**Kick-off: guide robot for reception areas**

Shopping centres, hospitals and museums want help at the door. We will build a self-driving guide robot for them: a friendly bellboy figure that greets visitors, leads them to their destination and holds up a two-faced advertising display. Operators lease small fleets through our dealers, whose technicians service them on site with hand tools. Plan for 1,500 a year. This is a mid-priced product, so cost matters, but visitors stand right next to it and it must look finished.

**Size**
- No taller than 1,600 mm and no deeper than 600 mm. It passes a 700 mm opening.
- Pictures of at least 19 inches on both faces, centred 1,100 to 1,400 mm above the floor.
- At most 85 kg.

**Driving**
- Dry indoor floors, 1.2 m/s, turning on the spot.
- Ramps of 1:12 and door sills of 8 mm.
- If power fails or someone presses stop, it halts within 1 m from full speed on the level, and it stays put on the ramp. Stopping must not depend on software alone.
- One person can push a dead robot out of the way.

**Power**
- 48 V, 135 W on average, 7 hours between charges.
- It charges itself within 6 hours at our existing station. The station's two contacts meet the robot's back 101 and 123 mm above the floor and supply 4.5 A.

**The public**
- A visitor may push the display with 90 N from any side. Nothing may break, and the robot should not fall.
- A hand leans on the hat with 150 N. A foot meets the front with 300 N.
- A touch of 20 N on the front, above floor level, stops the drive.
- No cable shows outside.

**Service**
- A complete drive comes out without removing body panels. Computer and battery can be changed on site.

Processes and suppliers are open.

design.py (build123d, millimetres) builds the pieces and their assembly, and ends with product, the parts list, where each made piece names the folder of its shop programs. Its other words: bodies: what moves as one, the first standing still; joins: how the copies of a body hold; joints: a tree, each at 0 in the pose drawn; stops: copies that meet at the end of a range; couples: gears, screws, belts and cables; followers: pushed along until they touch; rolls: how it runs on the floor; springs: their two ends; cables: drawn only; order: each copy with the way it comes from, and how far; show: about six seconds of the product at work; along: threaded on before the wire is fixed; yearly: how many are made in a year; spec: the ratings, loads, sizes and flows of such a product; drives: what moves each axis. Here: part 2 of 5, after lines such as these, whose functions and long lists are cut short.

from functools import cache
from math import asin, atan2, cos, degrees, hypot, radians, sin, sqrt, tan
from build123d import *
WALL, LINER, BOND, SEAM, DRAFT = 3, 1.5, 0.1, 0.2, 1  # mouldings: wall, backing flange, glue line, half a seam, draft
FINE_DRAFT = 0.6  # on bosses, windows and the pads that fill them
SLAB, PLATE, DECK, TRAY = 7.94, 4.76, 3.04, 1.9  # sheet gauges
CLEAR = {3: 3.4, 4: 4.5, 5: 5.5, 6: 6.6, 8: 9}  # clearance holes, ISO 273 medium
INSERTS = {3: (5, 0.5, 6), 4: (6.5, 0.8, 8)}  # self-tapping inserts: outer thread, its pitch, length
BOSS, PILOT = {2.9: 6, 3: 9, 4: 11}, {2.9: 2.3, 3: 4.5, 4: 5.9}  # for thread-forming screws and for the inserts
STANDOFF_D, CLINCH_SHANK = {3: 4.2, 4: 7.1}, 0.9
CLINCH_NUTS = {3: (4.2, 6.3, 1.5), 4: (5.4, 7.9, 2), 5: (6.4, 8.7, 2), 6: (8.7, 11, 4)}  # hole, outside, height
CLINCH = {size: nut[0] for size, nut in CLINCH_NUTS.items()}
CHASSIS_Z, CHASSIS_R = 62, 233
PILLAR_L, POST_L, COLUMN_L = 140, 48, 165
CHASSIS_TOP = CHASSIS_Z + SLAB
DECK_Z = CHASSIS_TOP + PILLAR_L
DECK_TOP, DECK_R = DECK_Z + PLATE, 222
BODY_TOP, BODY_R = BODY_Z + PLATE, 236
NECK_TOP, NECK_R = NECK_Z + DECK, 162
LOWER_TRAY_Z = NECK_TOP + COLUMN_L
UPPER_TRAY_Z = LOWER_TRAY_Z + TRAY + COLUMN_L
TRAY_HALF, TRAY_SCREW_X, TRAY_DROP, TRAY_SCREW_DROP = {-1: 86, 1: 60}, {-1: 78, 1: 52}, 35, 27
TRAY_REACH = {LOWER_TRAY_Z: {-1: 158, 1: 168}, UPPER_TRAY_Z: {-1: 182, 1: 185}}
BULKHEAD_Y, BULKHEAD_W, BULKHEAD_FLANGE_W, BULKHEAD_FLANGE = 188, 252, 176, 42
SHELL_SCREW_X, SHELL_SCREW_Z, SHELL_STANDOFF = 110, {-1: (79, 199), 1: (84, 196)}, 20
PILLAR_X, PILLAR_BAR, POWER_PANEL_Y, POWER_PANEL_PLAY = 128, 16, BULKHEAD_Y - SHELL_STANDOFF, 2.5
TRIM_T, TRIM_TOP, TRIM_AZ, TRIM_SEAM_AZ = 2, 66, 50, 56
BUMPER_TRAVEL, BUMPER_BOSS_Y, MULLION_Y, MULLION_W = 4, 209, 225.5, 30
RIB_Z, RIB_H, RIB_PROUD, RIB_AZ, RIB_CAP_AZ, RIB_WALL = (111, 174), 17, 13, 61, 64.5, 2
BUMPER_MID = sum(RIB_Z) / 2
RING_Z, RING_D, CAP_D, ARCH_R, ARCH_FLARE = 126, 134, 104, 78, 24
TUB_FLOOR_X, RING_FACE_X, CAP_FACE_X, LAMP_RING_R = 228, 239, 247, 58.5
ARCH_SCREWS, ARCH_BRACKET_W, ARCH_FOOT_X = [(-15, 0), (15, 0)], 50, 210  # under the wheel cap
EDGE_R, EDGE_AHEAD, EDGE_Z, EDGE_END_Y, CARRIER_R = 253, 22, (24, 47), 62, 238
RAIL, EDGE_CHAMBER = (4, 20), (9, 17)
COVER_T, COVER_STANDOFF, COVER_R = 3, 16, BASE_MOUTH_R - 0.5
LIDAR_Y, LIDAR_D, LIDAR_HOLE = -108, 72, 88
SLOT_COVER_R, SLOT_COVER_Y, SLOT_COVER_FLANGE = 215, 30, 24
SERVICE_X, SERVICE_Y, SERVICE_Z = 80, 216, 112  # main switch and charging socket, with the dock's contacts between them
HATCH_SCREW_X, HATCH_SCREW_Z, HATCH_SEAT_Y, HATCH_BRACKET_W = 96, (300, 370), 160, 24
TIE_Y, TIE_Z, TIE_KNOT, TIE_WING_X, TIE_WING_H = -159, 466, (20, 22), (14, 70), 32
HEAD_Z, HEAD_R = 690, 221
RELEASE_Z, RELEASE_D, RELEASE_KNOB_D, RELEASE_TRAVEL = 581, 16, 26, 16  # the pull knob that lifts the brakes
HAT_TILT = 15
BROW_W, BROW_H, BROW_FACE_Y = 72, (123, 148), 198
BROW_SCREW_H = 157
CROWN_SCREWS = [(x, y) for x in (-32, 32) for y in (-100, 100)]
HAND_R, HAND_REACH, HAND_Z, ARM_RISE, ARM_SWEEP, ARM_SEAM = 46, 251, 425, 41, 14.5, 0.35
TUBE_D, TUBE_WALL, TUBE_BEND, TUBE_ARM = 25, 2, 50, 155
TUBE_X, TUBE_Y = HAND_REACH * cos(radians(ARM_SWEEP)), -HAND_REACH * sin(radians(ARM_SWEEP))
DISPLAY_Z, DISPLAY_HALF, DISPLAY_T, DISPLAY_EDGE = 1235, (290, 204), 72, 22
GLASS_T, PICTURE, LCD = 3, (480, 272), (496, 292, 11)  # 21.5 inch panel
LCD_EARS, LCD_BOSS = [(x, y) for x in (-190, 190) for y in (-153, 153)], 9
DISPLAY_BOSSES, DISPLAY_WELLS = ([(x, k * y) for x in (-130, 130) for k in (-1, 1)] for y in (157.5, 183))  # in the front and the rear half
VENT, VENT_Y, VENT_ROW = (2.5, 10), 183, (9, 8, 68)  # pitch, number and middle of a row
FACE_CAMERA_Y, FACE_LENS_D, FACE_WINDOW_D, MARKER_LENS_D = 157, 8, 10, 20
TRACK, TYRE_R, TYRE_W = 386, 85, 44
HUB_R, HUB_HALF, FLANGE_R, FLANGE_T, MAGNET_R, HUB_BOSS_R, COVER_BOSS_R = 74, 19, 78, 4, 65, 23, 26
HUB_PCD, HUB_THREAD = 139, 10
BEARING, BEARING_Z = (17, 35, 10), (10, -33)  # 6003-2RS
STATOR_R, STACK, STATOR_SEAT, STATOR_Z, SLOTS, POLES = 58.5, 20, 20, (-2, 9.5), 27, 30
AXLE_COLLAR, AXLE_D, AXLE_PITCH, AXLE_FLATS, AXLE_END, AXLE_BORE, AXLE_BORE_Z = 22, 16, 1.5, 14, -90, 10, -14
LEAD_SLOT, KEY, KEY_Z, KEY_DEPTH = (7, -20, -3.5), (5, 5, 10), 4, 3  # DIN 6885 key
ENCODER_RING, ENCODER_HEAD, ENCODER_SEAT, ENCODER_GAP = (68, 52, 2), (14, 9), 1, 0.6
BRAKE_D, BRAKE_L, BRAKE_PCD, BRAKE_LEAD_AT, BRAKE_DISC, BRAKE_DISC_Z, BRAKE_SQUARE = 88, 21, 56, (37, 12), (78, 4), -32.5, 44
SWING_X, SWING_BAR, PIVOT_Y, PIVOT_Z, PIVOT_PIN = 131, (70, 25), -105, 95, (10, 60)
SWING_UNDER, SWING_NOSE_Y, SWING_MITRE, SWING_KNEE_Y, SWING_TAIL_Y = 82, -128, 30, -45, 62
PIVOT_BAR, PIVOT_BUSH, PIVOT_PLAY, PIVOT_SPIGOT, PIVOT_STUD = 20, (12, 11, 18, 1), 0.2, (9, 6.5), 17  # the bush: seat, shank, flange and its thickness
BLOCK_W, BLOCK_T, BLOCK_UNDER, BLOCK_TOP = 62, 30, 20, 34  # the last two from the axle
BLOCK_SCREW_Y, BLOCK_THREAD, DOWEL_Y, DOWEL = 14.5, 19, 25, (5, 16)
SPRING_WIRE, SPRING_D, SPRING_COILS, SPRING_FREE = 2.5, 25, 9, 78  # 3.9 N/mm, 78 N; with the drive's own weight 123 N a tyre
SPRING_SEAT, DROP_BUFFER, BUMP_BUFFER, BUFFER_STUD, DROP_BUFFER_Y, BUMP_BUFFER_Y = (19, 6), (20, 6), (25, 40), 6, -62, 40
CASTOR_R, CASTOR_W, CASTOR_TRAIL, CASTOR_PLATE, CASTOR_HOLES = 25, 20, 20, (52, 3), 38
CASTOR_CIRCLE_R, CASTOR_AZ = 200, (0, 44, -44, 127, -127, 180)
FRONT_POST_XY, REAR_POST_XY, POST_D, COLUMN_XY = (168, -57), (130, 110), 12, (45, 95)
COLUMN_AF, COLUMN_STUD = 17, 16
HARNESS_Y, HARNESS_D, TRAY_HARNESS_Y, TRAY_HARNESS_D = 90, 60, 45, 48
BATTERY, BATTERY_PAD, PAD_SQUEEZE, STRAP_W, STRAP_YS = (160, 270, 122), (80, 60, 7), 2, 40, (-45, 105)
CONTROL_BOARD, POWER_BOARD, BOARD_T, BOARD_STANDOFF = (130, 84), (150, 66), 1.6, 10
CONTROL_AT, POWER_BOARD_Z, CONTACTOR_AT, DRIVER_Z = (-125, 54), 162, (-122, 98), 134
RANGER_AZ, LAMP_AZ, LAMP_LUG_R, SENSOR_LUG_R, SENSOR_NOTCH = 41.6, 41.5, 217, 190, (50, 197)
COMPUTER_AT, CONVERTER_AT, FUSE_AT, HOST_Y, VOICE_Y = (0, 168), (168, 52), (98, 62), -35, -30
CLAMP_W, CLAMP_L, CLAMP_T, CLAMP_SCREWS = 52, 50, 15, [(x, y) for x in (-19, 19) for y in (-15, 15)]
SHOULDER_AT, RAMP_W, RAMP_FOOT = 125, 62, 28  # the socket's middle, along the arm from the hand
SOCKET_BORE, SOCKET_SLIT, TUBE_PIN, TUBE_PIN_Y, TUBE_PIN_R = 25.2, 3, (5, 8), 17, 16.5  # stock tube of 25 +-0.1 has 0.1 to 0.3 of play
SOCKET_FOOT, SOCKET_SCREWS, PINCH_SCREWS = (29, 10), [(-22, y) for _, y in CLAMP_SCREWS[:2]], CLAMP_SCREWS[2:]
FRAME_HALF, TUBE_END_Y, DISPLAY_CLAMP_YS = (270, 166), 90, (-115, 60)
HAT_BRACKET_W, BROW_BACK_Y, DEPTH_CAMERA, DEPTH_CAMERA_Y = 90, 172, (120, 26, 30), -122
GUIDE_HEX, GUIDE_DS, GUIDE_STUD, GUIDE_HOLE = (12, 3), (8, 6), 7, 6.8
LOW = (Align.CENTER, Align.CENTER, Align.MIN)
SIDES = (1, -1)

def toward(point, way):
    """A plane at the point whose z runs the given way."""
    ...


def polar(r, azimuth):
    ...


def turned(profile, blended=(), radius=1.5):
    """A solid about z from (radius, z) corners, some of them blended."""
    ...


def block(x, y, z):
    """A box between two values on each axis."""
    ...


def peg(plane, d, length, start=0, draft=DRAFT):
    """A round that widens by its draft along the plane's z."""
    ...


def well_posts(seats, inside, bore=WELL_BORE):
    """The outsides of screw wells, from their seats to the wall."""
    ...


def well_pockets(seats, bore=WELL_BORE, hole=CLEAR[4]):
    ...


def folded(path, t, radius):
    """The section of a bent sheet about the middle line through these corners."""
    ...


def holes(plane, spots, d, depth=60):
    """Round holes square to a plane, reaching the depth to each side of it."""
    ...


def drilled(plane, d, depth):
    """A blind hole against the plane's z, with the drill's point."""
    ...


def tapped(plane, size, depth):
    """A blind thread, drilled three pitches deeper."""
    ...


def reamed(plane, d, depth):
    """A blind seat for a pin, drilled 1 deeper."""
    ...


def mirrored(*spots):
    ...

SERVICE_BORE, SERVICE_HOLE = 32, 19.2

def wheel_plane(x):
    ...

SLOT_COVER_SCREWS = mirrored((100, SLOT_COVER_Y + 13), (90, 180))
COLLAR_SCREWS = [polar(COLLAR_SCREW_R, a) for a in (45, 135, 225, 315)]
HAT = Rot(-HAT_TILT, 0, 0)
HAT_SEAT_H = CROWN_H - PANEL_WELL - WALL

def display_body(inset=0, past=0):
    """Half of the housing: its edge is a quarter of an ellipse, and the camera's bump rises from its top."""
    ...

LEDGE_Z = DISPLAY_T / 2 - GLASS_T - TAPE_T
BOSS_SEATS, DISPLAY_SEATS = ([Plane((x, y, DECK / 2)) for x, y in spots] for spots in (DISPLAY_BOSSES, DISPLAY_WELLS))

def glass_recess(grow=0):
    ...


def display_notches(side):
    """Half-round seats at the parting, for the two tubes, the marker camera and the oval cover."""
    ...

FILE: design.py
def display_half(side):
    with BuildPart() as shell:
        add(display_body())
        add(display_body(WALL, 1) - glass_recess(WALL), mode=Mode.SUBTRACT)
        add([peg(Plane((x, y, LEDGE_Z - WALL - LCD_BOSS)), BOSS[2.9], LCD_BOSS + 1) for x, y in LCD_EARS])
        add([peg(Plane((x, y, LEDGE_Z - WALL - LCD_BOSS)), PILOT[2.9], LCD_BOSS + 0.8, draft=-FINE_DRAFT) for x, y in LCD_EARS], mode=Mode.SUBTRACT)
        add([glass_recess(), *display_notches(side)], mode=Mode.SUBTRACT)
        with BuildSketch(Plane.XY.offset(LEDGE_Z)):
            RectangleRounded(PICTURE[0] + 2, PICTURE[1] + 2, 2)
        extrude(amount=WALL + 1, both=True, mode=Mode.SUBTRACT)
    return shell.part


@cache
def make_display_front():
    """Screwed to the frame from behind."""
    depth = LEDGE_Z - WALL - DECK / 2
    with BuildPart() as shell:
        add(display_half(-1))
        add([peg(seat, BOSS[4], depth + 1, draft=FINE_DRAFT) for seat in BOSS_SEATS])
        add([peg(seat, PILOT[4], depth - 0.2, draft=-FINE_DRAFT) for seat in BOSS_SEATS], mode=Mode.SUBTRACT)
        add(holes(Plane.XY.offset(LEDGE_Z), [(0, FACE_CAMERA_Y)], FACE_WINDOW_D, WALL + 1), mode=Mode.SUBTRACT)
    return shell.part


@cache
def make_display_rear():
    """Its screws lie in the bezel, beside the glass, and four rows of slots let the panels' heat out"""
    pitch, slots, middle = VENT_ROW
    with BuildPart() as shell:
        add(display_half(1))
        add(well_posts(DISPLAY_SEATS, display_body(WALL / 2)))
        add(well_pockets(DISPLAY_SEATS), mode=Mode.SUBTRACT)
        with BuildSketch(), Locations(*mirrored((middle, VENT_Y), (middle, -VENT_Y))), GridLocations(pitch, 0, slots, 1):
            SlotOverall(VENT[1], VENT[0], rotation=90)
        extrude(amount=DISPLAY_T, taper=-DRAFT, mode=Mode.SUBTRACT)
    return shell.part


# ---------------------------------------------------------------- hub drive

# The outer rings turn under the load and are pressed (N7); the inner rings slide on (g6). The axle's nut clamps the inboard one
# against the collar, through block and sleeve, and the outboard one floats.
BORE_R, JOURNAL_R, RACE_R, SEAT_R = BEARING[1] / 2 - 0.01, BEARING[0] / 2 - 0.005, 14.5, STATOR_SEAT / 2 + 0.01
COLLAR_Z, AXLE_TOP, BLOCK_Z = BEARING_Z[1] + BEARING[2], BEARING_Z[0] + BEARING[2], SWING_X - TRACK / 2
BRAKE_Z, NUT_Z = BLOCK_Z + BLOCK_T / 2, BLOCK_Z - BLOCK_T / 2  # the axle block's two faces
FLAT_Z, AXLE_THREAD_Z = BRAKE_Z + 1, NUT_Z + 2
AXLE_OUTLINE = [(AXLE_D / 2 - 1, AXLE_END), (AXLE_D / 2, AXLE_END + 1), (AXLE_D / 2, FLAT_Z), (JOURNAL_R, FLAT_Z + 1), (JOURNAL_R, COLLAR_Z),
                (AXLE_COLLAR / 2, COLLAR_Z), (AXLE_COLLAR / 2, STATOR_Z[0]), (SEAT_R, STATOR_Z[0]), (SEAT_R, STATOR_Z[1] - 0.5),
                (STATOR_SEAT / 2 - 0.5, STATOR_Z[1]), (JOURNAL_R, STATOR_Z[1]), (JOURNAL_R, AXLE_TOP - 0.5), (JOURNAL_R - 0.5, AXLE_TOP)]
HUB_END, HUB_SCREWS = HUB_HALF + FLANGE_T, [polar(HUB_PCD / 2, 60 * k) for k in range(6)]
HUB_OUTSIDE = [(HUB_R - 0.5, -HUB_HALF), (HUB_R, 0.5 - HUB_HALF), (HUB_R, HUB_HALF), (FLANGE_R, HUB_HALF), (FLANGE_R, HUB_END - 0.5), (FLANGE_R - 0.5, HUB_END), (HUB_BOSS_R, HUB_END), (HUB_BOSS_R - 2, HUB_END + 2)]
HUB_BORE = [(MAGNET_R + 0.5, -HUB_HALF), (MAGNET_R, 0.5 - HUB_HALF), (MAGNET_R, STACK / 2 + 1), (MAGNET_R - 2, STACK / 2 + 1)]
HUB_DISH = [(MAGNET_R - 2.5, HUB_HALF), (HUB_BOSS_R + 0.5, HUB_HALF), (HUB_BOSS_R, BEARING_Z[0])]
HUB_SEAT = [(BORE_R + 0.5, BEARING_Z[0]), (BORE_R, BEARING_Z[0] + 0.5), (BORE_R, BEARING_Z[0] + BEARING[2]), (RACE_R, BEARING_Z[0] + BEARING[2]), (RACE_R - 0.2, HUB_END - 1)]
COVER_SPIGOT = [(MAGNET_R - 0.53, 3 - HUB_HALF), (MAGNET_R - 0.03, 2.5 - HUB_HALF), (MAGNET_R - 0.03, -HUB_HALF), (FLANGE_R, -HUB_HALF)]
COVER_TRACK = [(MAGNET_R - 4, -HUB_HALF), (MAGNET_R - 3.7, 3 - HUB_HALF)]
COVER_BACK = [(FLANGE_R, -HUB_END), (COVER_BOSS_R + 0.5, -HUB_END), (COVER_BOSS_R, BEARING_Z[1] - 2)]
RING_SEAT_R, RING_SEAT_Z, SQUARE_Z = ENCODER_RING[0] / 2 + 0.02, -HUB_HALF - ENCODER_SEAT, BRAKE_DISC_Z + BRAKE_DISC[1] + 1.5
COVER_SEAT = [(RING_SEAT_R + 0.3, -HUB_HALF), (RING_SEAT_R, -HUB_HALF - 0.3), (RING_SEAT_R, RING_SEAT_Z), (BORE_R + 0.5, RING_SEAT_Z), (BORE_R, RING_SEAT_Z - 0.5),
              (BORE_R, BEARING_Z[1]), (RACE_R, BEARING_Z[1]), (RACE_R, BEARING_Z[1] - 2)]
BRAKE_SCREWS = [polar(BRAKE_PCD / 2, 60 + 120 * k) for k in range(3)]


@cache
def make_axle():
    """Fixed and hollow: the motor's leads run through it."""
    with BuildPart() as axle:
        with BuildSketch(Plane.XZ):
            Polygon((0, AXLE_END), *AXLE_OUTLINE, (0, AXLE_OUTLINE[-1][1]), align=None)
        revolve(axis=Axis.Z)
        add(drilled(toward((0, 0, AXLE_END), (0, 0, -1)), AXLE_BORE, AXLE_BORE_Z - AXLE_END), mode=Mode.SUBTRACT)
        add([block((s * AXLE_FLATS / 2, s * AXLE_D), (-AXLE_D, AXLE_D), (AXLE_END, FLAT_Z)) for s in SIDES], mode=Mode.SUBTRACT)
        with BuildSketch(Plane.XZ), Locations((0, (LEAD_SLOT[1] + LEAD_SLOT[2]) / 2)):
            SlotOverall(LEAD_SLOT[2] - LEAD_SLOT[1], LEAD_SLOT[0], rotation=90)
        extrude(amount=-AXLE_COLLAR, mode=Mode.SUBTRACT)
        with BuildSketch(Plane.XZ.offset(KEY_DEPTH - STATOR_SEAT / 2)), Locations((0, KEY_Z)):
            SlotOverall(KEY[2], KEY[0], rotation=90)
        extrude(amount=-AXLE_COLLAR, mode=Mode.SUBTRACT)
    return axle.part


@cache
def make_hub():
    with BuildPart() as hub:
        with BuildSketch(Plane.XZ) as section:
            Polygon(*HUB_OUTSIDE, (0, HUB_OUTSIDE[-1][1]), (0, HUB_SEAT[-1][1]), *(HUB_BORE + HUB_DISH + HUB_SEAT)[::-1], align=None)
            fillet([section.vertices().sort_by_distance((*corner, 0))[0] for corner in (*HUB_DISH[:2], HUB_SEAT[-1])], 1.5)
        revolve(axis=Axis.Z)
        add([tapped(toward((x, y, -HUB_HALF), (0, 0, -1)), 4, HUB_THREAD) for x, y in HUB_SCREWS], mode=Mode.SUBTRACT)
    return hub.part


@cache
def make_hub_cover():
    """A recess centres the encoder's ring; the square on its boss drives the brake's disc."""
    with BuildPart() as cover:
        with BuildSketch(Plane.XZ) as section:
            Polygon(*COVER_SPIGOT, *COVER_BACK, *COVER_SEAT[::-1], *COVER_TRACK, align=None)
            fillet([section.vertices().sort_by_distance((*corner, 0))[0] for corner in (COVER_BACK[1], COVER_TRACK[0])], 1.5)
        revolve(axis=Axis.Z)
        add(holes(Plane.XY, HUB_SCREWS, CLEAR[4]), mode=Mode.SUBTRACT)
        with BuildSketch(Plane.XY.offset(SQUARE_Z)):
            Circle(COVER_BOSS_R + 5)
            Rectangle(BRAKE_SQUARE, BRAKE_SQUARE, mode=Mode.SUBTRACT)
        extrude(amount=-BRAKE_L, mode=Mode.SUBTRACT)
    return cover.part


@cache
def make_tyre():
    lip_r, shoulder = FLANGE_R + 0.3, TYRE_R - 1.5
    with BuildPart() as tyre:
        with BuildSketch(Plane.XZ) as section:
            with BuildLine():
                for s in SIDES:
                    Polyline((HUB_R + 0.03, 0), (HUB_R + 0.03, s * HUB_HALF), (lip_r, s * HUB_HALF), (lip_r, s * TYRE_W / 2), (shoulder, s * TYRE_W / 2))
                ThreePointArc((shoulder, TYRE_W / 2), (TYRE_R, 0), (shoulder, -TYRE_W / 2))
            make_face()
            fillet(section.vertices().group_by(Axis.X)[-1], 4)
        revolve(axis=Axis.Z)
    return tyre.part


# ---------------------------------------------------------------- suspension

SWING_T, SWING_TOP, SWING_SEAT_Z = SWING_BAR[1], SWING_UNDER + SWING_BAR[0], TYRE_R + BLOCK_TOP
AXLE_SEAT, AXLE_SEAT_ROUND, LEAD_IN = (AXLE_FLATS + 0.04, AXLE_D + 0.04), 4, 0.4
PIVOT_SEAT, DOWEL_SEAT, DOWEL_HOLE, DOWEL_DEPTH, SEAT_THREAD = PIVOT_PIN[0] - 0.02, DOWEL[0] - 0.02, DOWEL[0] + 0.03, DOWEL[1] / 2 + 1, BUFFER_STUD + 2
PIVOT_SPAN = SWING_T / 2 + PIVOT_PLAY + PIVOT_BUSH[3] + PIVOT_BAR / 2  # from the arm's middle to a post's
SPRING_FITTED = DECK_Z - SWING_TOP


def lead_in(plane, d):
    """The chamfer at the mouth of a hole that runs against the plane's z."""
    return plane * turned([(0, 0), (d / 2 + LEAD_IN, 0), (d / 2, -LEAD_IN), (0, -LEAD_IN)])


@cache
def make_swing_arm():
    """The same on both sides. Its spring stands over the axle, and the axle block is screwed into its step from below."""
    shoulder = SWING_NOSE_Y + SWING_BAR[0] * tan(radians(SWING_MITRE))
    with BuildPart() as arm:
        with BuildSketch(Plane.YZ):
            Polygon((SWING_NOSE_Y, SWING_UNDER), (SWING_KNEE_Y, SWING_UNDER), (SWING_KNEE_Y, SWING_SEAT_Z), (SWING_TAIL_Y, SWING_SEAT_Z), (SWING_TAIL_Y, SWING_TOP), (shoulder, SWING_TOP), align=None)
        extrude(amount=SWING_T / 2, both=True)
        eye = toward((SWING_T / 2, PIVOT_Y, PIVOT_Z), (1, 0, 0))
        add([peg(eye, PIVOT_SEAT, SWING_T, -SWING_T, 0), lead_in(eye, PIVOT_SEAT), tapped(Plane.XY.offset(SWING_TOP), 6, SEAT_THREAD)], mode=Mode.SUBTRACT)
        for s in SIDES:
            screw, dowel = (toward((0, s * y, SWING_SEAT_Z), (0, 0, -1)) for y in (BLOCK_SCREW_Y, DOWEL_Y))
            add([tapped(screw, 8, BLOCK_THREAD), reamed(dowel, DOWEL_HOLE, DOWEL_DEPTH), lead_in(dowel, DOWEL_HOLE)], mode=Mode.SUBTRACT)
    return arm.part


@cache
def make_axle_block():
    """About the axle, y up. It holds the axle by its flats and carries the brake; two dowels set the wheel's toe. With its two screws out, the whole drive drops through the chassis."""
    with BuildPart() as holder:
        with BuildSketch():
            with Locations((0, BLOCK_TOP)):
                Rectangle(BLOCK_W, BLOCK_TOP + BLOCK_UNDER, align=(Align.CENTER, Align.MAX))
            RectangleRounded(*AXLE_SEAT, AXLE_SEAT_ROUND, mode=Mode.SUBTRACT)
        extrude(amount=BLOCK_T / 2, both=True)
        add(holes(Plane.XY, BRAKE_SCREWS, CLEAR[4]) + holes(Plane.XZ, mirrored((BLOCK_SCREW_Y, 0)), CLEAR[8]), mode=Mode.SUBTRACT)
        for s in SIDES:
            mouth = toward((s * DOWEL_Y, BLOCK_TOP, 0), (0, 1, 0))
            add([reamed(mouth, DOWEL_SEAT, DOWEL_DEPTH), lead_in(mouth, DOWEL_SEAT)], mode=Mode.SUBTRACT)
    return holder.part


def spindle(outline, groove=None):
    """A solid round from its outline; groove: diameter and the two flanks."""
    with BuildPart() as part:
        with BuildSketch(Plane.XZ):
            Polygon((0, outline[0][1]), *outline, (0, outline[-1][1]), align=None)
            if groove:
                with Locations((groove[0] / 2, groove[1])):
                    Rectangle(10, groove[2] - groove[1], align=Align.MIN, mode=Mode.SUBTRACT)
        revolve(axis=Axis.Z)
    return part.part


POST_THREAD, POST_BREAK = 15, 0.5
SLOT_POST_OUTLINE = [(POST_D / 2 - POST_BREAK, 0), (POST_D / 2, POST_BREAK), (POST_D / 2, POST_L - POST_BREAK), (POST_D / 2 - POST_BREAK, POST_L)]
PIVOT_FOOT = [(3.2, -PIVOT_STUD), (4, 0.8 - PIVOT_STUD), (4, -PIVOT_SPIGOT[1]), (PIVOT_SPIGOT[0] / 2 - 0.01, 0.5 - PIVOT_SPIGOT[1]), (PIVOT_SPIGOT[0] / 2 - 0.01, 0)]
PIVOT_RELIEF = (6.2, -PIVOT_SPIGOT[1] - 2, -PIVOT_SPIGOT[1])
PIVOT_MOUTH = toward((PIVOT_BAR / 2, 0, PIVOT_Z - CHASSIS_TOP), (1, 0, 0))
PANEL_SCREW_Z = (100, 180)


@cache
def make_slot_post():
    with BuildPart() as post:
        add(spindle(SLOT_POST_OUTLINE))
        add([tapped(Plane.XY.offset(POST_L), 6, POST_THREAD), tapped(Plane.XY.reverse(), 6, POST_THREAD)], mode=Mode.SUBTRACT)
    return post.part


@cache
def make_pivot_post():
    """Carries the deck, and one end of a swing arm's pin. Its spigot stands in a reamed hole of the chassis."""
    with BuildPart() as post:
        Box(PIVOT_BAR, PIVOT_BAR, PILLAR_L, align=LOW)
        add(spindle(PIVOT_FOOT, PIVOT_RELIEF))
        add([tapped(Plane.XY.offset(PILLAR_L), 6, POST_THREAD), peg(PIVOT_MOUTH, PIVOT_BUSH[0], PIVOT_BAR, -PIVOT_BAR, 0), lead_in(PIVOT_MOUTH, PIVOT_BUSH[0])], mode=Mode.SUBTRACT)
    return post.part


@cache
def make_pillar():
    """Carries the back of the deck, and takes the power panel's screws."""
    with BuildPart() as pillar:
        Box(PILLAR_BAR, PILLAR_BAR, PILLAR_L, align=LOW)
        add([tapped(Plane.XY.offset(PILLAR_L), 6, POST_THREAD), tapped(Plane.XY.reverse(), 6, POST_THREAD)], mode=Mode.SUBTRACT)
        add(holes(Plane.XZ, [(0, z - CHASSIS_TOP) for z in PANEL_SCREW_Z], 5), mode=Mode.SUBTRACT)
    return pillar.part


def ring(outer, inner, length, z=0):
    with BuildPart() as part:
        with BuildSketch(Plane.XY.offset(z)):
            Circle(outer / 2)
            Circle(inner / 2, mode=Mode.SUBTRACT)
        extrude(amount=length)
    return part.part


@cache
def make_wheel_spring():
    return ring(SPRING_D, SPRING_D - 2 * SPRING_WIRE, SPRING_FITTED)


# ---------------------------------------------------------------- bumper guides

GUIDE_WEB = BUMPER_BOSS_Y - BULKHEAD_Y  # from the boss to the bulkhead
GUIDE_GROOVE = (5, GUIDE_WEB + DECK, GUIDE_WEB + DECK + 0.75)  # DIN 6799 5
GUIDE_STEM = [(GUIDE_DS[0] / 2, GUIDE_HEX[1]), (GUIDE_DS[0] / 2, GUIDE_WEB - BUMPER_TRAVEL), (GUIDE_DS[1] / 2, GUIDE_WEB - BUMPER_TRAVEL), (GUIDE_DS[1] / 2, GUIDE_WEB + 5.5), (GUIDE_DS[1] / 2 - 0.5, GUIDE_WEB + 6)]
GUIDE_TIP, GUIDE_RELIEF = [(1.5, -GUIDE_STUD), (2, 0.5 - GUIDE_STUD)], (3, -1.5, 0)
BUMPER_SPRING = (10.5, 0.7, 6, 27)  # outside, wire, coils, free length


@cache
def make_guide_pin():
    with BuildPart() as pin:
        add(spindle([*GUIDE_TIP, (2, GUIDE_HEX[1])], GUIDE_RELIEF))
        with BuildSketch():
            RegularPolygon(GUIDE_HEX[0] / 2, 6, major_radius=False)
        extrude(amount=GUIDE_HEX[1])
        add(spindle(GUIDE_STEM, GUIDE_GROOVE))
    return pin.part


@cache
def make_bumper_spring():
    return ring(BUMPER_SPRING[0], BUMPER_SPRING[0] - 2 * BUMPER_SPRING[1], GUIDE_WEB - GUIDE_HEX[1])


# ---------------------------------------------------------------- plates and decks

def rows_of(*spots):
    return [(s * x, k * y) for x, y in spots for s in SIDES for k in SIDES]


def turned_to(azimuth, spots):
    """Spots given for something at the face, swung round the body's axis."""
    return [tuple(Vector(*spot).rotate(Axis.Z, azimuth))[:2] for spot in spots]


def moved(to, spots):
    return [(to[0] + x, to[1] + y) for x, y in spots]


def board_holes(size):
    return rows_of((size[0] / 2 - 5, size[1] / 2 - 5))


def radial(side):
    """x runs out along the arm's plan."""
    return -ARM_SWEEP if side > 0 else 180 + ARM_SWEEP


COLUMNS, PILLARS, SLOT_POSTS = rows_of(COLUMN_XY), mirrored((PILLAR_X, POWER_PANEL_Y - PILLAR_BAR / 2)), mirrored(FRONT_POST_XY, REAR_POST_XY)
PIVOT_POSTS = [(s * SWING_X + k * PIVOT_SPAN, PIVOT_Y) for s in SIDES for k in SIDES]
WHEEL_SPRINGS, DROP_BUFFERS, BUMP_BUFFERS = (mirrored((SWING_X, y)) for y in (0, DROP_BUFFER_Y, BUMP_BUFFER_Y))
CASTORS = [polar(CASTOR_CIRCLE_R, azimuth) for azimuth in CASTOR_AZ]
CASTOR_SCREWS = [spot for castor in CASTORS for spot in moved(castor, rows_of((CASTOR_HOLES / 2, CASTOR_HOLES / 2)))]
# The driver reaches the bulkhead's top screws through holes.
BULKHEAD_FEET, BULKHEAD_TOPS, DRIVER_HOLE = mirrored((40, 33 - BULKHEAD_Y)), mirrored((69, 33 - BULKHEAD_Y)), 8.5
BATTERY_FRONT_Y = POWER_PANEL_Y - BATTERY_PAD[2] + PAD_SQUEEZE - BATTERY[1]
STRAP_SCREWS, STOP_SCREWS = mirrored(*[(BATTERY[0] / 2 + 13, y) for y in STRAP_YS]), mirrored((40, BATTERY_FRONT_Y - 16))
ARCH_FEET, HATCH_FEET = rows_of((ARCH_FOOT_X, 13)), [(s * HATCH_SCREW_X, HATCH_SEAT_Y - y) for s in SIDES for y in (16, 28)]
CARRIER_SCREWS = mirrored((55, -210), (195, -104))
LAMP_SCREWS = [polar(LAMP_LUG_R, s * LAMP_AZ) for s in SIDES]
SENSOR_LUG = mirrored((9, -SENSOR_LUG_R))
SENSOR_SCREWS, REAR_SONAR_SCREWS = [spot for azimuth in (0, RANGER_AZ, -RANGER_AZ) for spot in turned_to(azimuth, SENSOR_LUG)], turned_to(180, SENSOR_LUG)
LIDAR_FEET = [polar(26, 120 * k) for k in range(3)]
LIDAR_PLATE, LIDAR_PLATE_SCREWS = (106, LIDAR_D), mirrored((46, 0))
FRONT_COVER_SCREWS, TOP_COVER_SCREWS = mirrored((70, -195), (172, -120)), mirrored((70, -94), (196, -25))
COVER_SCREWS = FRONT_COVER_SCREWS + TOP_COVER_SCREWS
COMPUTER_FEET, CONVERTER_FEET, FUSE_FEET, CONTACTOR_FEET = rows_of((73, 30)), [(0, -43), (0, 43)], [(0, -32), (0, 32)], mirrored((29, 0))
HOST_FEET, VOICE_FEET, PLAYER_FEET = mirrored((61, 0)), mirrored((46, 0)), [(0, -51), (0, 51)]

BODY_SCREWS = moved(COMPUTER_AT, COMPUTER_FEET) + moved(CONVERTER_AT, CONVERTER_FEET) + moved(FUSE_AT, FUSE_FEET)
CONTACTOR_SCREWS, CONTROL_STANDOFFS = moved(CONTACTOR_AT, turned_to(90, CONTACTOR_FEET)), moved(CONTROL_AT, board_holes(CONTROL_BOARD))
HOST_SCREWS, VOICE_SCREWS = [(x, HOST_Y) for x, _ in HOST_FEET], [(x, VOICE_Y) for x, _ in VOICE_FEET]
CAMERA_FOOT_SCREWS, CAMERA_SCREWS, BROW_SCREWS = mirrored((18, DEPTH_CAMERA_Y + 18)), mirrored((20, 0)), mirrored((24, sum(BROW_H) / 2 - BROW_SCREW_H))
HAT_FOOT_SCREWS = mirrored((30, -171), (30, 122))
NOSE_LEAD_X, NOSE_LEAD_Z, LEAD_HOLE, EDGE_LEAD_R, EDGE_LEAD_AZ, RAIL_HOLE = 12, 191, 14, 194, 22, 6  # the way through the bulkhead and down to the safety edge
EDGE_LEAD, RAIL_LEAD = moved((0, -EDGE_AHEAD), [polar(r, EDGE_LEAD_AZ) for r in (EDGE_LEAD_R, CARRIER_R)])


def on_arm(along, below=0):
    """Reach and height of a point so far in from the hand, and so far under the tube's axis."""
    c, s = cos(radians(ARM_RISE)), sin(radians(ARM_RISE))
    return HAND_REACH - along * c + below * s, HAND_Z - along * s - below * c


RAMP_UNDER = DECK / 2 + CLAMP_T + PLATE / 2  # from the tube's axis to the middle of the ramp's sheet
RAMP_PEAK = on_arm(SHOULDER_AT - CLAMP_L / 2 - 17, RAMP_UNDER)
RAMP_TOE = (RAMP_PEAK[0] - (RAMP_PEAK[1] - BODY_TOP - PLATE / 2) / tan(radians(ARM_RISE)), BODY_TOP + PLATE / 2)
RAMP_FEET = [(x, s * 18) for x in (RAMP_TOE[0] - RAMP_FOOT + 10, RAMP_PEAK[0] + RAMP_FOOT - 10) for s in SIDES]
RAMP_SCREWS = [spot for s in SIDES for spot in turned_to(radial(s), RAMP_FEET)]
SHOULDER = Plane((on_arm(SHOULDER_AT)[0], 0, on_arm(SHOULDER_AT)[1]), (0, -1, 0), (-sin(radians(ARM_RISE)), 0, cos(radians(ARM_RISE))))  # at the clamp's middle: y out along the tube


def pierced(*groups):
    """Holes through a flat plate: diameter and spots. A whole-number metric size is a thread."""
    return [hole for d, spots in groups for hole in holes(Plane.XY, spots, d)]


@cache
def make_chassis():
    with BuildPart() as plate:
        with BuildSketch():
            Circle(CHASSIS_R)
            with Locations(*mirrored((CHASSIS_R, 0))):  # wheel, brake, axle block and nut swing in here, and pass through
                for x, width in ((TRACK / 2 - HUB_END - 5, 2 * TYRE_R + 12), (TRACK / 2 + BRAKE_Z - 2, BRAKE_D + 6), (TRACK / 2 + NUT_Z - 6, BLOCK_W + 12), (TRACK / 2 + AXLE_END - 11, 36)):
                    RectangleRounded(2 * (CHASSIS_R - x), width, 4, mode=Mode.SUBTRACT)
        extrude(amount=SLAB)
        add(pierced((5, CASTOR_SCREWS + CARRIER_SCREWS + STRAP_SCREWS + STOP_SCREWS), (4, CONTACTOR_SCREWS), (3, LAMP_SCREWS), (CLEAR[5], BULKHEAD_FEET), (DRIVER_HOLE, BULKHEAD_TOPS),
                    (CLEAR[6], PILLARS), (6, DROP_BUFFERS), (PIVOT_SPIGOT[0], PIVOT_POSTS), (LEAD_HOLE, [EDGE_LEAD])), mode=Mode.SUBTRACT)
    return plate.part


@cache
def make_upper_deck():
    with BuildPart() as deck:
        with BuildSketch():
            Circle(DECK_R)
            with PolarLocations(DECK_R, 3, -90 - RANGER_AZ, 2 * RANGER_AZ, endpoint=True):  # the range sensors drop in here and slide out to their windows
                RectangleRounded(2 * (DECK_R - SENSOR_NOTCH[1]), SENSOR_NOTCH[0], 3, mode=Mode.SUBTRACT)
        extrude(amount=PLATE)
        add(pierced((CLEAR[6], PILLARS + PIVOT_POSTS + SLOT_POSTS + BUMP_BUFFERS), (6, WHEEL_SPRINGS), (4, BULKHEAD_TOPS + ARCH_FEET + moved((0, LIDAR_Y), LIDAR_PLATE_SCREWS)),
                    (3, SENSOR_SCREWS), (CLEAR[3], REAR_SONAR_SCREWS), (STANDOFF_D[3], COVER_SCREWS + SLOT_COVER_SCREWS), (HARNESS_D, [(0, HARNESS_Y)]), (LIDAR_D + 4, [(0, LIDAR_Y)])), mode=Mode.SUBTRACT)
    return deck.part


@cache
def make_lidar_plate():
    """Hangs under the deck: with the battery out, the lidar drops into its bay."""
    with BuildPart() as plate:
        with BuildSketch():
            RectangleRounded(*LIDAR_PLATE, 8)
        extrude(amount=DECK)
        add(pierced((CLEAR[3], LIDAR_FEET), (CLEAR[4], LIDAR_PLATE_SCREWS)), mode=Mode.SUBTRACT)
    return plate.part


RING_CONTACT_D = 7.5


@cache
def make_arch_bracket():
    """Hangs over the deck's rim, outside the wheel, and carries its arch."""
    x, z = TUB_FLOOR_X - TRIM_T - TRAY / 2, DECK_TOP + TRAY / 2
    with BuildPart() as bracket:
        extrude(Plane.XZ * folded([(ARCH_FOOT_X - 8, z), (x, z), (x, RING_Z - 10)], TRAY, TRAY), ARCH_BRACKET_W / 2, both=True)
        add(holes(Plane.XY.offset(z), ARCH_FEET[:2], CLEAR[4], 3), mode=Mode.SUBTRACT)
        add(holes(wheel_plane(x), ARCH_SCREWS, CLINCH[4], 3) + holes(wheel_plane(x), [(0, LAMP_RING_R)], RING_CONTACT_D, 3), mode=Mode.SUBTRACT)
    return bracket.part


def cover_part(side):
    """The lid of the base, before or behind its seam through the lidar's opening."""
    with BuildSketch() as lid:
        Circle(COVER_R)
        with Locations((0, LIDAR_Y + side * SEAM)):
            Rectangle(4 * COVER_R, 2 * COVER_R, align=(Align.CENTER, Align.MAX if side > 0 else Align.MIN), mode=Mode.SUBTRACT)
        with Locations((0, LIDAR_Y)):
            Circle(LIDAR_HOLE / 2, mode=Mode.SUBTRACT)
    return lid.sketch


@cache
def make_top_cover():
    with BuildPart() as cover:
        extrude(cover_part(1), COVER_T)
        add(pierced((POST_D + 1, SLOT_POSTS), (CLEAR[3], TOP_COVER_SCREWS + SLOT_COVER_SCREWS), (HARNESS_D + 4, [(0, HARNESS_Y)])), mode=Mode.SUBTRACT)
    return cover.part


@cache
def make_front_cover():
    """Comes out through the lidar's slot and bares the screws of sonar and rangers; its seam lies under the skirt"""
    with BuildPart() as cover:
        extrude(cover_part(-1), COVER_T)
        add(pierced((CLEAR[3], FRONT_COVER_SCREWS)), mode=Mode.SUBTRACT)
    return cover.part


LIGHT_TRAP = (2 * SLOT_COVER_R - 30, 26, 2)


@cache
def make_light_trap():
    """Black foam on the slot cover's face, which keeps the lidar's beam from coming back."""
    with BuildPart() as strip:
        with BuildSketch():
            RectangleRounded(*LIGHT_TRAP[:2], 2)
        extrude(amount=LIGHT_TRAP[2])
    return strip.part


@cache
def make_body_deck():
    with BuildPart() as deck:
        with BuildSketch():
            Circle(BODY_R)
        extrude(amount=PLATE)
        add(pierced((CLEAR[6], SLOT_POSTS), (CLEAR[8], COLUMNS), (CLINCH[6], RAMP_SCREWS), (4, BODY_SCREWS + HATCH_FEET), (STANDOFF_D[3], CONTROL_STANDOFFS),
                    (HARNESS_D, [(0, HARNESS_Y)])), mode=Mode.SUBTRACT)
    return deck.part


@cache
def make_hatch_bracket():
    y, z = HATCH_SEAT_Y - DECK / 2, BODY_TOP + DECK / 2
    with BuildPart() as bracket:
        extrude(Plane.YZ * folded([(HATCH_FEET[1][1] - 7, z), (y, z), (y, HATCH_SCREW_Z[1] + 9)], DECK, DECK), HATCH_BRACKET_W / 2, both=True)
        add(holes(Plane.XY.offset(z), [(0, v) for _, v in HATCH_FEET[:2]], CLEAR[4], 3) + holes(Plane.XZ.offset(-y), [(0, v) for v in HATCH_SCREW_Z], CLINCH[4], 3), mode=Mode.SUBTRACT)
    return bracket.part


@cache
def make_neck_plate():
    with BuildPart() as plate:
        with BuildSketch():
            Circle(NECK_R)
            RectangleRounded(230, 140, 30, mode=Mode.SUBTRACT)
        extrude(amount=DECK)
        add(pierced((CLEAR[8], COLUMNS), (CLINCH[4], COLLAR_SCREWS + CAMERA_FOOT_SCREWS)), mode=Mode.SUBTRACT)
    return plate.part


CARRIER_Z = EDGE_Z[1] - DECK
RAIL_Z, EDGE_LEG = CARRIER_Z - RAIL[1] / 2, EDGE_END_Y + EDGE_AHEAD
RAIL_MOUTH = toward((*RAIL_LEAD, RAIL_Z), (*polar(1, EDGE_LEAD_AZ), 0))


def horseshoe(section, short=0):
    """A section of (radius, z) led round the front of the base and straight back along its flanks."""
    leg = Pos(0, -EDGE_AHEAD) * (Plane.XZ * section)
    with BuildPart() as band:
        extrude(leg, EDGE_LEG - short, dir=(0, 1, 0))
        mirror(about=Plane.YZ)
        revolve(leg, Axis((0, -EDGE_AHEAD, 0), (0, 0, -1)), 180)
    return band.part


@cache
def make_edge_carrier():
    """The horseshoe under the base that carries the safety edge."""
    with BuildPart() as carrier:
        with BuildSketch():
            with Locations((0, -EDGE_AHEAD)):
                Circle(CARRIER_R)
                Rectangle(2 * CARRIER_R, EDGE_LEG, align=(Align.CENTER, Align.MIN))
            with Locations((0, EDGE_END_Y)):
                Rectangle(600, 300, align=(Align.CENTER, Align.MIN), mode=Mode.SUBTRACT)
            RectangleRounded(TRACK + 2 * HUB_END + 7, 2 * TYRE_R + 10, 6, mode=Mode.SUBTRACT)
            Circle(CHASSIS_R - 35, mode=Mode.SUBTRACT)
            with Locations(*CASTORS[:3]):
                Circle(CASTOR_R + CASTOR_TRAIL - 6, mode=Mode.SUBTRACT)
        extrude(amount=DECK)
        add(pierced((CLEAR[5], CARRIER_SCREWS), (LEAD_HOLE, [EDGE_LEAD])), mode=Mode.SUBTRACT)
    return carrier.part


@cache
def make_edge_rail():
    """Stitch-welded under the carrier's rim: it backs the edge's chamber, and lets each tail bear 500 N from above and 350 from the side."""
    with BuildSketch() as section, Locations((CARRIER_R - RAIL[0] / 2, RAIL_Z)):
        Rectangle(*RAIL)
    with BuildPart() as rail:
        add(horseshoe(section.sketch))
        add(holes(RAIL_MOUTH, [(0, 0)], RAIL_HOLE, 2 * RAIL[0]), mode=Mode.SUBTRACT)
    return rail.part


DRIVER_FEET, DOCK_FEET = rows_of((70, 38)), mirrored((53, 0))
SERVICE_HALF, SERVICE_W, SERVICE_FOOT = 97, 36, 14
DRIVER_SCREWS, DOCK_SCREWS, SERVICE_SCREWS = moved((0, DRIVER_Z), DRIVER_FEET), moved((0, SERVICE_Z), DOCK_FEET), mirrored((SERVICE_HALF + SERVICE_FOOT, SERVICE_Z))
POWER_STANDOFFS, PANEL_SCREWS = moved((0, POWER_BOARD_Z), board_holes(POWER_BOARD)), mirrored(*[(PILLAR_X, z) for z in PANEL_SCREW_Z])
NOSE_LEADS = mirrored((NOSE_LEAD_X, NOSE_LEAD_Z))
SHELL_SCREWS = {side: mirrored(*[(SHELL_SCREW_X, z) for z in heights]) for side, heights in SHELL_SCREW_Z.items()}


def through_y(*groups):
    return [hole for d, spots in groups for hole in holes(Plane.XZ, spots, d, 300)]


@cache
def make_front_bulkhead():
    """A web between chassis and deck; its ears run on past the flanges and hold the base's front and the bumper."""
    web, tip, low, high = DECK / 2 - BULKHEAD_Y, BULKHEAD_FLANGE - BULKHEAD_Y, CHASSIS_TOP + DECK / 2, DECK_Z - DECK / 2
    with BuildPart() as part:
        extrude(Plane.YZ * folded([(tip, low), (web, low), (web, high), (tip, high)], DECK, DECK), BULKHEAD_FLANGE_W / 2, both=True)
        with BuildSketch(Plane.XZ.offset(-web).shift_origin((0, web, (low + high) / 2))):
            RectangleRounded(BULKHEAD_W, PILLAR_L - 2, 4)
            with Locations((0, PILLAR_L / 2), (0, -PILLAR_L / 2)):
                RectangleRounded(BULKHEAD_FLANGE_W + 8, 20, 1.5, mode=Mode.SUBTRACT)
        extrude(amount=DECK / 2, both=True)
        for z, d, spots in ((low, CLINCH[5], BULKHEAD_FEET), (low, DRIVER_HOLE, BULKHEAD_TOPS), (high, CLEAR[4], BULKHEAD_TOPS)):
            add(holes(Plane.XY.offset(z), spots, d, DECK), mode=Mode.SUBTRACT)
        add(through_y((CLEAR[4], SHELL_SCREWS[-1]), (GUIDE_HOLE, mirrored(*[(SHELL_SCREW_X, z) for z in RIB_Z])), (12.3, mirrored((SHELL_SCREW_X, BUMPER_MID))),
                      (CLINCH[4], DRIVER_SCREWS), (LEAD_HOLE, NOSE_LEADS)), mode=Mode.SUBTRACT)
    return part.part


@cache
def make_power_panel():
    """The battery's door, screwed to the pillars from behind. Fuses and plugs are on its outer face."""
    with BuildPart() as panel:
        with BuildSketch(Plane.XZ.offset(-POWER_PANEL_Y)):
            with Locations((0, CHASSIS_TOP + PILLAR_L / 2)):
                RectangleRounded(2 * PILLAR_X + PILLAR_BAR, PILLAR_L - 2 * POWER_PANEL_PLAY, 4)
            with Locations((0, DECK_Z)):  # passes under the rear sonar
                RectangleRounded(56, 30, 5, mode=Mode.SUBTRACT)
        extrude(amount=-DECK)
        add(through_y((CLEAR[5], PANEL_SCREWS), (STANDOFF_D[4], SHELL_SCREWS[1]), (STANDOFF_D[3], POWER_STANDOFFS), (CLINCH[4], SERVICE_SCREWS)), mode=Mode.SUBTRACT)
    return panel.part


@cache
def make_service_bracket():
    """Stands on the power panel, and holds main switch, dock block and charging socket behind their windows."""
    foot, face = POWER_PANEL_Y + DECK + TRAY / 2, SERVICE_Y - TRAY / 2
    path = [(SERVICE_HALF + SERVICE_FOOT + 8, foot), (SERVICE_HALF, foot), (SERVICE_HALF, face)]
    with BuildPart() as bracket:
        extrude(Plane.XY.offset(SERVICE_Z) * folded(path + [(-x, y) for x, y in path[::-1]], TRAY, TRAY), SERVICE_W / 2, both=True)
        add(through_y((CLEAR[4], SERVICE_SCREWS), (CLINCH[4], DOCK_SCREWS), (SERVICE_HOLE, mirrored((SERVICE_X, SERVICE_Z))), (LEAD_HOLE, [(0, SERVICE_Z)])), mode=Mode.SUBTRACT)
    return bracket.part


STRAP_H = BATTERY[2] + 1 + TRAY


@cache
def make_battery_strap():
    """The battery slides through two of them, with 1 mm to spare on each side and above."""
    x, top = BATTERY[0] / 2 + 1 + TRAY / 2, STRAP_H - TRAY / 2
    path = [(STRAP_SCREWS[0][0] + 7, TRAY / 2), (x, TRAY / 2), (x, top)]
    with BuildPart() as strap:
        extrude(Plane.XZ * folded(path + [(-u, z) for u, z in path[::-1]], TRAY, TRAY), STRAP_W / 2, both=True)
        add(pierced((CLEAR[5], mirrored((STRAP_SCREWS[0][0], 0)))), mode=Mode.SUBTRACT)
    return strap.part


@cache
def make_battery_stop():
    """The power panel's foam pad presses the battery against it."""
    y = BATTERY_FRONT_Y - DECK / 2
    with BuildPart() as stop:
        extrude(Plane.YZ * folded([(STOP_SCREWS[0][1] - 8, DECK / 2), (y, DECK / 2), (y, 40)], DECK, DECK), STOP_SCREWS[0][0] + 12, both=True)
        add(pierced((CLEAR[5], STOP_SCREWS)), mode=Mode.SUBTRACT)
    return stop.part


COLUMN_END = [(4, COLUMN_L), (4, COLUMN_L + COLUMN_STUD - 0.8), (3.2, COLUMN_L + COLUMN_STUD)]
COLUMN_RELIEF = (6.2, COLUMN_L, COLUMN_L + 2.5)


@cache
def make_column():
    """Three of them screw end to end, with a plate between."""
    with BuildPart() as column:
        with BuildSketch():
            RegularPolygon(COLUMN_AF / 2, 6, major_radius=False)
        extrude(amount=COLUMN_L)
        add(spindle(COLUMN_END, COLUMN_RELIEF))
        add(tapped(Plane.XY.reverse(), 8, COLUMN_STUD + 1), mode=Mode.SUBTRACT)
    return column.part


@cache
def make_shoulder_ramp():
    toe, peak = RAMP_TOE, RAMP_PEAK
    with BuildPart() as ramp:
        extrude(Plane.XZ * folded([(toe[0] - RAMP_FOOT, toe[1]), toe, peak, (peak[0], toe[1]), (peak[0] + RAMP_FOOT, toe[1])], PLATE, PLATE), RAMP_W / 2, both=True)
        add(holes(Plane.XY.offset(toe[1]), RAMP_FEET, CLEAR[6], PLATE) + holes(SHOULDER.offset(-RAMP_UNDER), SOCKET_SCREWS + PINCH_SCREWS, CLINCH[6], PLATE), mode=Mode.SUBTRACT)
    return ramp.part


def half_clamp():
    """Half of a tube clamp, about the tube's axis along y."""
    with BuildPart() as clamp:
        with BuildSketch(Plane.XZ) as section:
            with Locations((0, DECK / 2)):
                Rectangle(CLAMP_W, CLAMP_T, align=(Align.CENTER, Align.MIN))
            Circle(TUBE_D / 2, mode=Mode.SUBTRACT)
            fillet(section.vertices(), 0.5)
        extrude(amount=CLAMP_L / 2, both=True)
    return clamp.part


CLAMP_BACK, CLAMP_COUNTERBORE = DECK / 2 + CLAMP_T, (9.5, 5.5)
SADDLE_SCREWS, SADDLE_HEAD_ROOM, CLAMP_DRAW = mirrored((CLAMP_SCREWS[-1][0], 0)), 8.5, 0.6


SOCKET_NOTCH, SOCKET_MOUTH, NOTCH_FLARE, NOTCH_FLARE_ANGLE = TUBE_PIN[0] + 0.05, 28, 6, 30
SOCKET_FOOT_TOP = SOCKET_FOOT[1] - CLAMP_BACK


def socket_section():
    """A foot, a ring, and a lug that is slit into two jaws."""
    with BuildSketch() as section:
        Circle(CLAMP_BACK)
        Rectangle(CLAMP_W / 2, 2 * CLAMP_BACK, align=(Align.MIN, Align.CENTER))
        with Locations((0, -CLAMP_BACK)):
            Rectangle(*SOCKET_FOOT, align=(Align.MAX, Align.MIN))
        fillet([v for v in section.vertices() if abs(v.X) > CLAMP_BACK + 1], 0.5)
        fillet(section.vertices().sort_by_distance((-CLAMP_BACK, SOCKET_FOOT_TOP, 0))[0], 1)
    return section.sketch


@cache
def make_shoulder_socket():
    """Two screws through its foot fix it to the ramp; two across its slit draw the thin ring shut. A flared notch catches the tube's pin, and sets depth and roll."""
    mouth, spread = toward((0, CLAMP_L / 2, 0), (0, 1, 0)), NOTCH_FLARE * tan(radians(NOTCH_FLARE_ANGLE))
    with BuildPart() as socket:
        with BuildSketch(Plane.XZ):
            add(socket_section())
            Circle(SOCKET_BORE / 2, mode=Mode.SUBTRACT)
            Rectangle(CLAMP_W, SOCKET_SLIT, align=(Align.MIN, Align.CENTER), mode=Mode.SUBTRACT)
        extrude(amount=CLAMP_L / 2, both=True)
        add(mouth * turned([(0, 0), (SOCKET_MOUTH / 2, 0), (0, -SOCKET_MOUTH / 2)]), mode=Mode.SUBTRACT)
        with BuildSketch():
            with Locations((0, TUBE_PIN_Y + CLAMP_L / 2)):
                SlotCenterToCenter(CLAMP_L, SOCKET_NOTCH, rotation=90)
            with Locations((0, (CLAMP_L - NOTCH_FLARE) / 2)):
                Trapezoid(SOCKET_NOTCH + 2 * spread, NOTCH_FLARE, 90 - NOTCH_FLARE_ANGLE, rotation=180)
        extrude(amount=CLAMP_BACK, mode=Mode.SUBTRACT)
        add(pierced((CLEAR[6], SOCKET_SCREWS + PINCH_SCREWS)), mode=Mode.SUBTRACT)
    return socket.part


@cache
def make_display_saddle():
    """Screwed to the back of the display's frame."""
    with BuildPart() as saddle:
        add(half_clamp())
        add(pierced((5, CLAMP_SCREWS), (4, SADDLE_SCREWS)), mode=Mode.SUBTRACT)
    return saddle.part


@cache
def make_display_clamp():
    """Its face stands clear of the frame, so that the screws squeeze the tube."""
    with BuildPart() as clamp:
        add(half_clamp())
        split(bisect_by=Plane.XY.offset(DECK / 2 + CLAMP_DRAW))
        add(pierced((CLEAR[5], CLAMP_SCREWS), (SADDLE_HEAD_ROOM, SADDLE_SCREWS)), mode=Mode.SUBTRACT)
        add(holes(Plane.XY.offset(CLAMP_BACK), CLAMP_SCREWS, *CLAMP_COUNTERBORE), mode=Mode.SUBTRACT)
    return clamp.part


TUBE_UP = DISPLAY_Z + TUBE_END_Y - HAND_Z
TUBE_FOOT = (-TUBE_ARM * cos(radians(ARM_RISE)), -TUBE_ARM * sin(radians(ARM_RISE)))
TUBE_PIN_AXIS, TUBE_PIN_HOLE = Plane(Pos(-HAND_REACH, 0, -HAND_Z) * SHOULDER.location * Pos(0, TUBE_PIN_Y)), TUBE_PIN[0] - 0.02


@cache
def make_tube():
    """Bent inside the hand: it runs down through the sleeve to the shoulder."""
    with BuildPart() as tube:
        with BuildLine(Plane.XZ):
            FilletPolyline((0, TUBE_UP), (0, 0), TUBE_FOOT, radius=TUBE_BEND)
        with BuildSketch(Plane.XY.offset(TUBE_UP)):
            Circle(TUBE_D / 2)
            Circle(TUBE_D / 2 - TUBE_WALL, mode=Mode.SUBTRACT)
        sweep()
        add(peg(TUBE_PIN_AXIS, TUBE_PIN_HOLE, TUBE_D, draft=0), mode=Mode.SUBTRACT)
    return tube.part


def head_tray(z, nuts, seats=()):
    """It narrows toward the back, so that a straight driver passes it to the face's screws."""
    front, rear = (side * (TRAY_REACH[z][side] - TRAY / 2) for side in (-1, 1))
    flank = [(TRAY_HALF[-1], front - TRAY), (TRAY_HALF[-1], HOST_Y - 20), (TRAY_HALF[1], COLUMN_XY[1] + 20), (TRAY_HALF[1], rear + TRAY)]
    with BuildPart() as tray:
        extrude(Plane.YZ * folded([(front, -TRAY_DROP), (front, TRAY / 2), (rear, TRAY / 2), (rear, -TRAY_DROP)], TRAY, TRAY), TRAY_HALF[-1] + 1, both=True)
        with BuildSketch():
            Polygon(*[(s * x, y) for s in SIDES for x, y in flank[::s]], align=None)
        extrude(amount=TRAY_DROP + 1, both=True, mode=Mode.INTERSECT)
        add(pierced((CLEAR[8], COLUMNS), (TRAY_HARNESS_D, [(0, TRAY_HARNESS_Y)]), *nuts), mode=Mode.SUBTRACT)
        for side, y, d in ((-1, front, CLEAR[4]), (1, rear, CLINCH[4])):
            add(holes(Plane.XZ.offset(-y), mirrored((TRAY_SCREW_X[side], -TRAY_SCREW_DROP)), d, 5), mode=Mode.SUBTRACT)
        for d, height in seats:
            add(holes(Plane.XZ.offset(-rear), [(0, height - z)], d, 5), mode=Mode.SUBTRACT)
    return tray.part


@cache
def make_lower_tray():
    """Its rear flange takes the pull of the brakes' release knob."""
    return head_tray(LOWER_TRAY_Z, [(CLINCH[3], HOST_SCREWS)], [(RELEASE_D + 0.3, RELEASE_Z)])


@cache
def make_upper_tray():
    return head_tray(UPPER_TRAY_Z, [(CLINCH[3], VOICE_SCREWS), (CLINCH[4], HAT_FOOT_SCREWS)])


BROW_MID = sum(BROW_H) / 2
BROW_BACK = toward((0, -BROW_BACK_Y, BROW_MID), (0, 1, 0))


@cache
def make_hat_bracket():
    """Stands on the upper tray, about the head's centre; its front leg carries the brow camera."""
    spot = lambda y, h: tuple((HAT * Pos(0, y, h)).position)[1:]
    foot, top = UPPER_TRAY_Z + TRAY + DECK / 2 - HEAD_Z, HAT_SEAT_H - DECK / 2
    front, rear = spot(DECK / 2 - BROW_BACK_Y, top), spot(CROWN_SCREWS[-1][1] + 17, top)
    heel = lambda corner: (corner[0] - (corner[1] - foot) * tan(radians(HAT_TILT)), foot)
    over_feet = [(x, (y - top * sin(radians(HAT_TILT))) / cos(radians(HAT_TILT))) for x, y in HAT_FOOT_SCREWS[2:]]
    with BuildPart() as bracket:
        extrude(Plane.YZ * folded([(HAT_FOOT_SCREWS[0][1] - 9, foot), heel(front), front, rear, heel(rear), (HAT_FOOT_SCREWS[-1][1] - 9, foot)], DECK, DECK), HAT_BRACKET_W / 2, both=True)
        add(holes(Plane.XY.offset(foot), HAT_FOOT_SCREWS, CLEAR[4], 3), mode=Mode.SUBTRACT)
        add([HAT * hole for hole in holes(Plane.XY.offset(top), CROWN_SCREWS, CLINCH[4], 3) + holes(Plane.XY.offset(top), over_feet, DRIVER_HOLE + 2, 3)], mode=Mode.SUBTRACT)
        add([HAT * hole for hole in holes(BROW_BACK, BROW_SCREWS, CLINCH[3], 4) + holes(BROW_BACK, [(0, 0)], LEAD_HOLE, 4)], mode=Mode.SUBTRACT)
    return bracket.part


CAMERA_BACK = toward((0, DEPTH_CAMERA_Y, TIE_Z), (0, 1, 0))


@cache
def make_camera_bracket():
    y, z = DEPTH_CAMERA_Y + TRAY / 2, NECK_TOP + TRAY / 2
    with BuildPart() as bracket:
        extrude(Plane.YZ * folded([(y, TIE_Z + 13), (y, z), (y + 26, z)], TRAY, TRAY), 29, both=True)
        add(holes(Plane.XY.offset(z), CAMERA_FOOT_SCREWS, CLEAR[4], 3) + holes(CAMERA_BACK, CAMERA_SCREWS, CLEAR[3], 3) + holes(CAMERA_BACK, [(0, 0)], LEAD_HOLE, 3), mode=Mode.SUBTRACT)
    return bracket.part


FACE_CAMERA_SCREWS, MARKER_SCREWS = mirrored((13, FACE_CAMERA_Y)), mirrored((26, FACE_CAMERA_Y))
CLAMP_SPOTS = mirrored(*[(TUBE_X, y) for y in DISPLAY_CLAMP_YS])
DISPLAY_CLAMP_SCREWS, DISPLAY_SADDLE_SCREWS = ([(u + x, v + y) for u, v in CLAMP_SPOTS for x, y in spots] for spots in (CLAMP_SCREWS, SADDLE_SCREWS))


@cache
def make_display_frame():
    """Lies in the display's middle plane; each tube is clamped twice, and ends against the shoulders of its slot."""
    with BuildPart() as frame:
        with BuildSketch():
            RectangleRounded(2 * FRAME_HALF[0], 2 * FRAME_HALF[1], 8)
            with Locations(*mirrored((DISPLAY_WELLS[-1][0], 0))):
                SlotCenterToCenter(2 * DISPLAY_WELLS[-1][1], 18, rotation=90)
            with Locations(*mirrored((TUBE_X, -FRAME_HALF[1]))):  # leads the tube in
                Trapezoid(TUBE_D + 7, 12, 70, align=(Align.CENTER, Align.MIN), mode=Mode.SUBTRACT)
            with Locations(*mirrored((TUBE_X, TUBE_END_Y))):
                Rectangle(TUBE_D + 0.6, 2 * FRAME_HALF[1], align=(Align.CENTER, Align.MAX), mode=Mode.SUBTRACT)
                SlotOverall(90, TUBE_D - 2 * TUBE_WALL - 2, rotation=90, mode=Mode.SUBTRACT)
            with Locations(*mirrored((135, 0))):
                RectangleRounded(110, 200, 15, mode=Mode.SUBTRACT)
            with Locations((0, 100), (0, -100)):
                RectangleRounded(100, 56, 15, mode=Mode.SUBTRACT)
        extrude(amount=DECK / 2, both=True)
        add(pierced((CLEAR[5], DISPLAY_CLAMP_SCREWS), (CLEAR[4], DISPLAY_SADDLE_SCREWS + DISPLAY_BOSSES), (CLINCH[4], DISPLAY_WELLS),
                    (CLINCH[3], PLAYER_FEET + FACE_CAMERA_SCREWS + MARKER_SCREWS)), mode=Mode.SUBTRACT)
    return frame.part


def bare_board(size, pegs=()):
    with BuildPart() as board:
        with BuildSketch():
            RectangleRounded(*size, 3)
        extrude(amount=BOARD_T)
        add(pierced((3.2, board_holes(size)), (3, pegs)), mode=Mode.SUBTRACT)
    return board.part


@cache
def make_control_board():
    return bare_board(CONTROL_BOARD)


@cache
def make_power_board():
    """Two of its sockets are pegged against a pull on their plugs."""
    return bare_board(POWER_BOARD, moved(POWER_PLUGS["switch"][:2], [(0, -0.6)]) + moved(POWER_PLUGS["dock"][:2], mirrored((2.35, 1.3))))


# ---------------------------------------------------------------- standard parts

SCREW_HEADS = {"ISO4762": {3: (5.5, 3), 4: (7, 4), 5: (8.5, 5), 6: (10, 6), 8: (13, 8)},
               "ISO7380": {3: (5.7, 1.65), 4: (7.6, 2.2), 5: (9.5, 2.75), 6: (10.5, 3.3)},
               "TAPPING": {2.9: (5.5, 2.4)}}


@cache
def make_screw(standard, d, length):
    (across, high), tip = SCREW_HEADS[standard][d], 0.8 * d if standard == "TAPPING" else min(0.12 * d, 0.6)
    crown = {"ISO4762": [(0.5, 0.9), (0.45, 1)], "ISO7380": [(0.5, 0.15), (0.45, 0.4), (0.2, 1)], "TAPPING": [(0.5, 0.58), (0.33, 1)]}[standard]
    with BuildPart() as screw:
        add(spindle([(0.1 * d if standard == "TAPPING" else d / 2 - tip, -length), (d / 2, tip - length), (d / 2, 0), (across / 2, 0), *[(r * across, z * high) for r, z in crown]]))
        with BuildSketch(Plane.XY.offset(high)):
            RegularPolygon(across * (0.25 if standard == "ISO4762" else 0.17), 6)
        extrude(amount=-0.55 * high, mode=Mode.SUBTRACT)
    return screw.part


@cache
def make_nut(d, flats, high):
    with BuildPart() as nut:
        with BuildSketch():
            RegularPolygon(flats / 2, 6, major_radius=False)
            Circle(d / 2, mode=Mode.SUBTRACT)
        extrude(amount=high)
    return nut.part


@cache
def make_ring(outer, inner, length, z=0):
    return ring(outer, inner, length, z)


@cache
def make_pin(d, length):
    return spindle([(0.4 * d, 0), (d / 2, 0.1 * d), (d / 2, length - 0.1 * d), (0.4 * d, length)])


@cache
def make_flanged(outer, inner, length, flange, high):
    """A bush, grommet or clinch nut: the flange stands on z = 0, the shank points down."""
    return turned([(inner / 2, -length), (outer / 2, -length), (outer / 2, 0), (flange / 2, 0), (flange / 2, high), (inner / 2, high)])


def make_clinch_nut(size):
    hole, outside, high = CLINCH_NUTS[size]
    return make_flanged(hole, size, CLINCH_SHANK, outside, high)


def make_insert(size):
    outside, _, length = INSERTS[size]
    return make_ring(outside, size, length, -length)
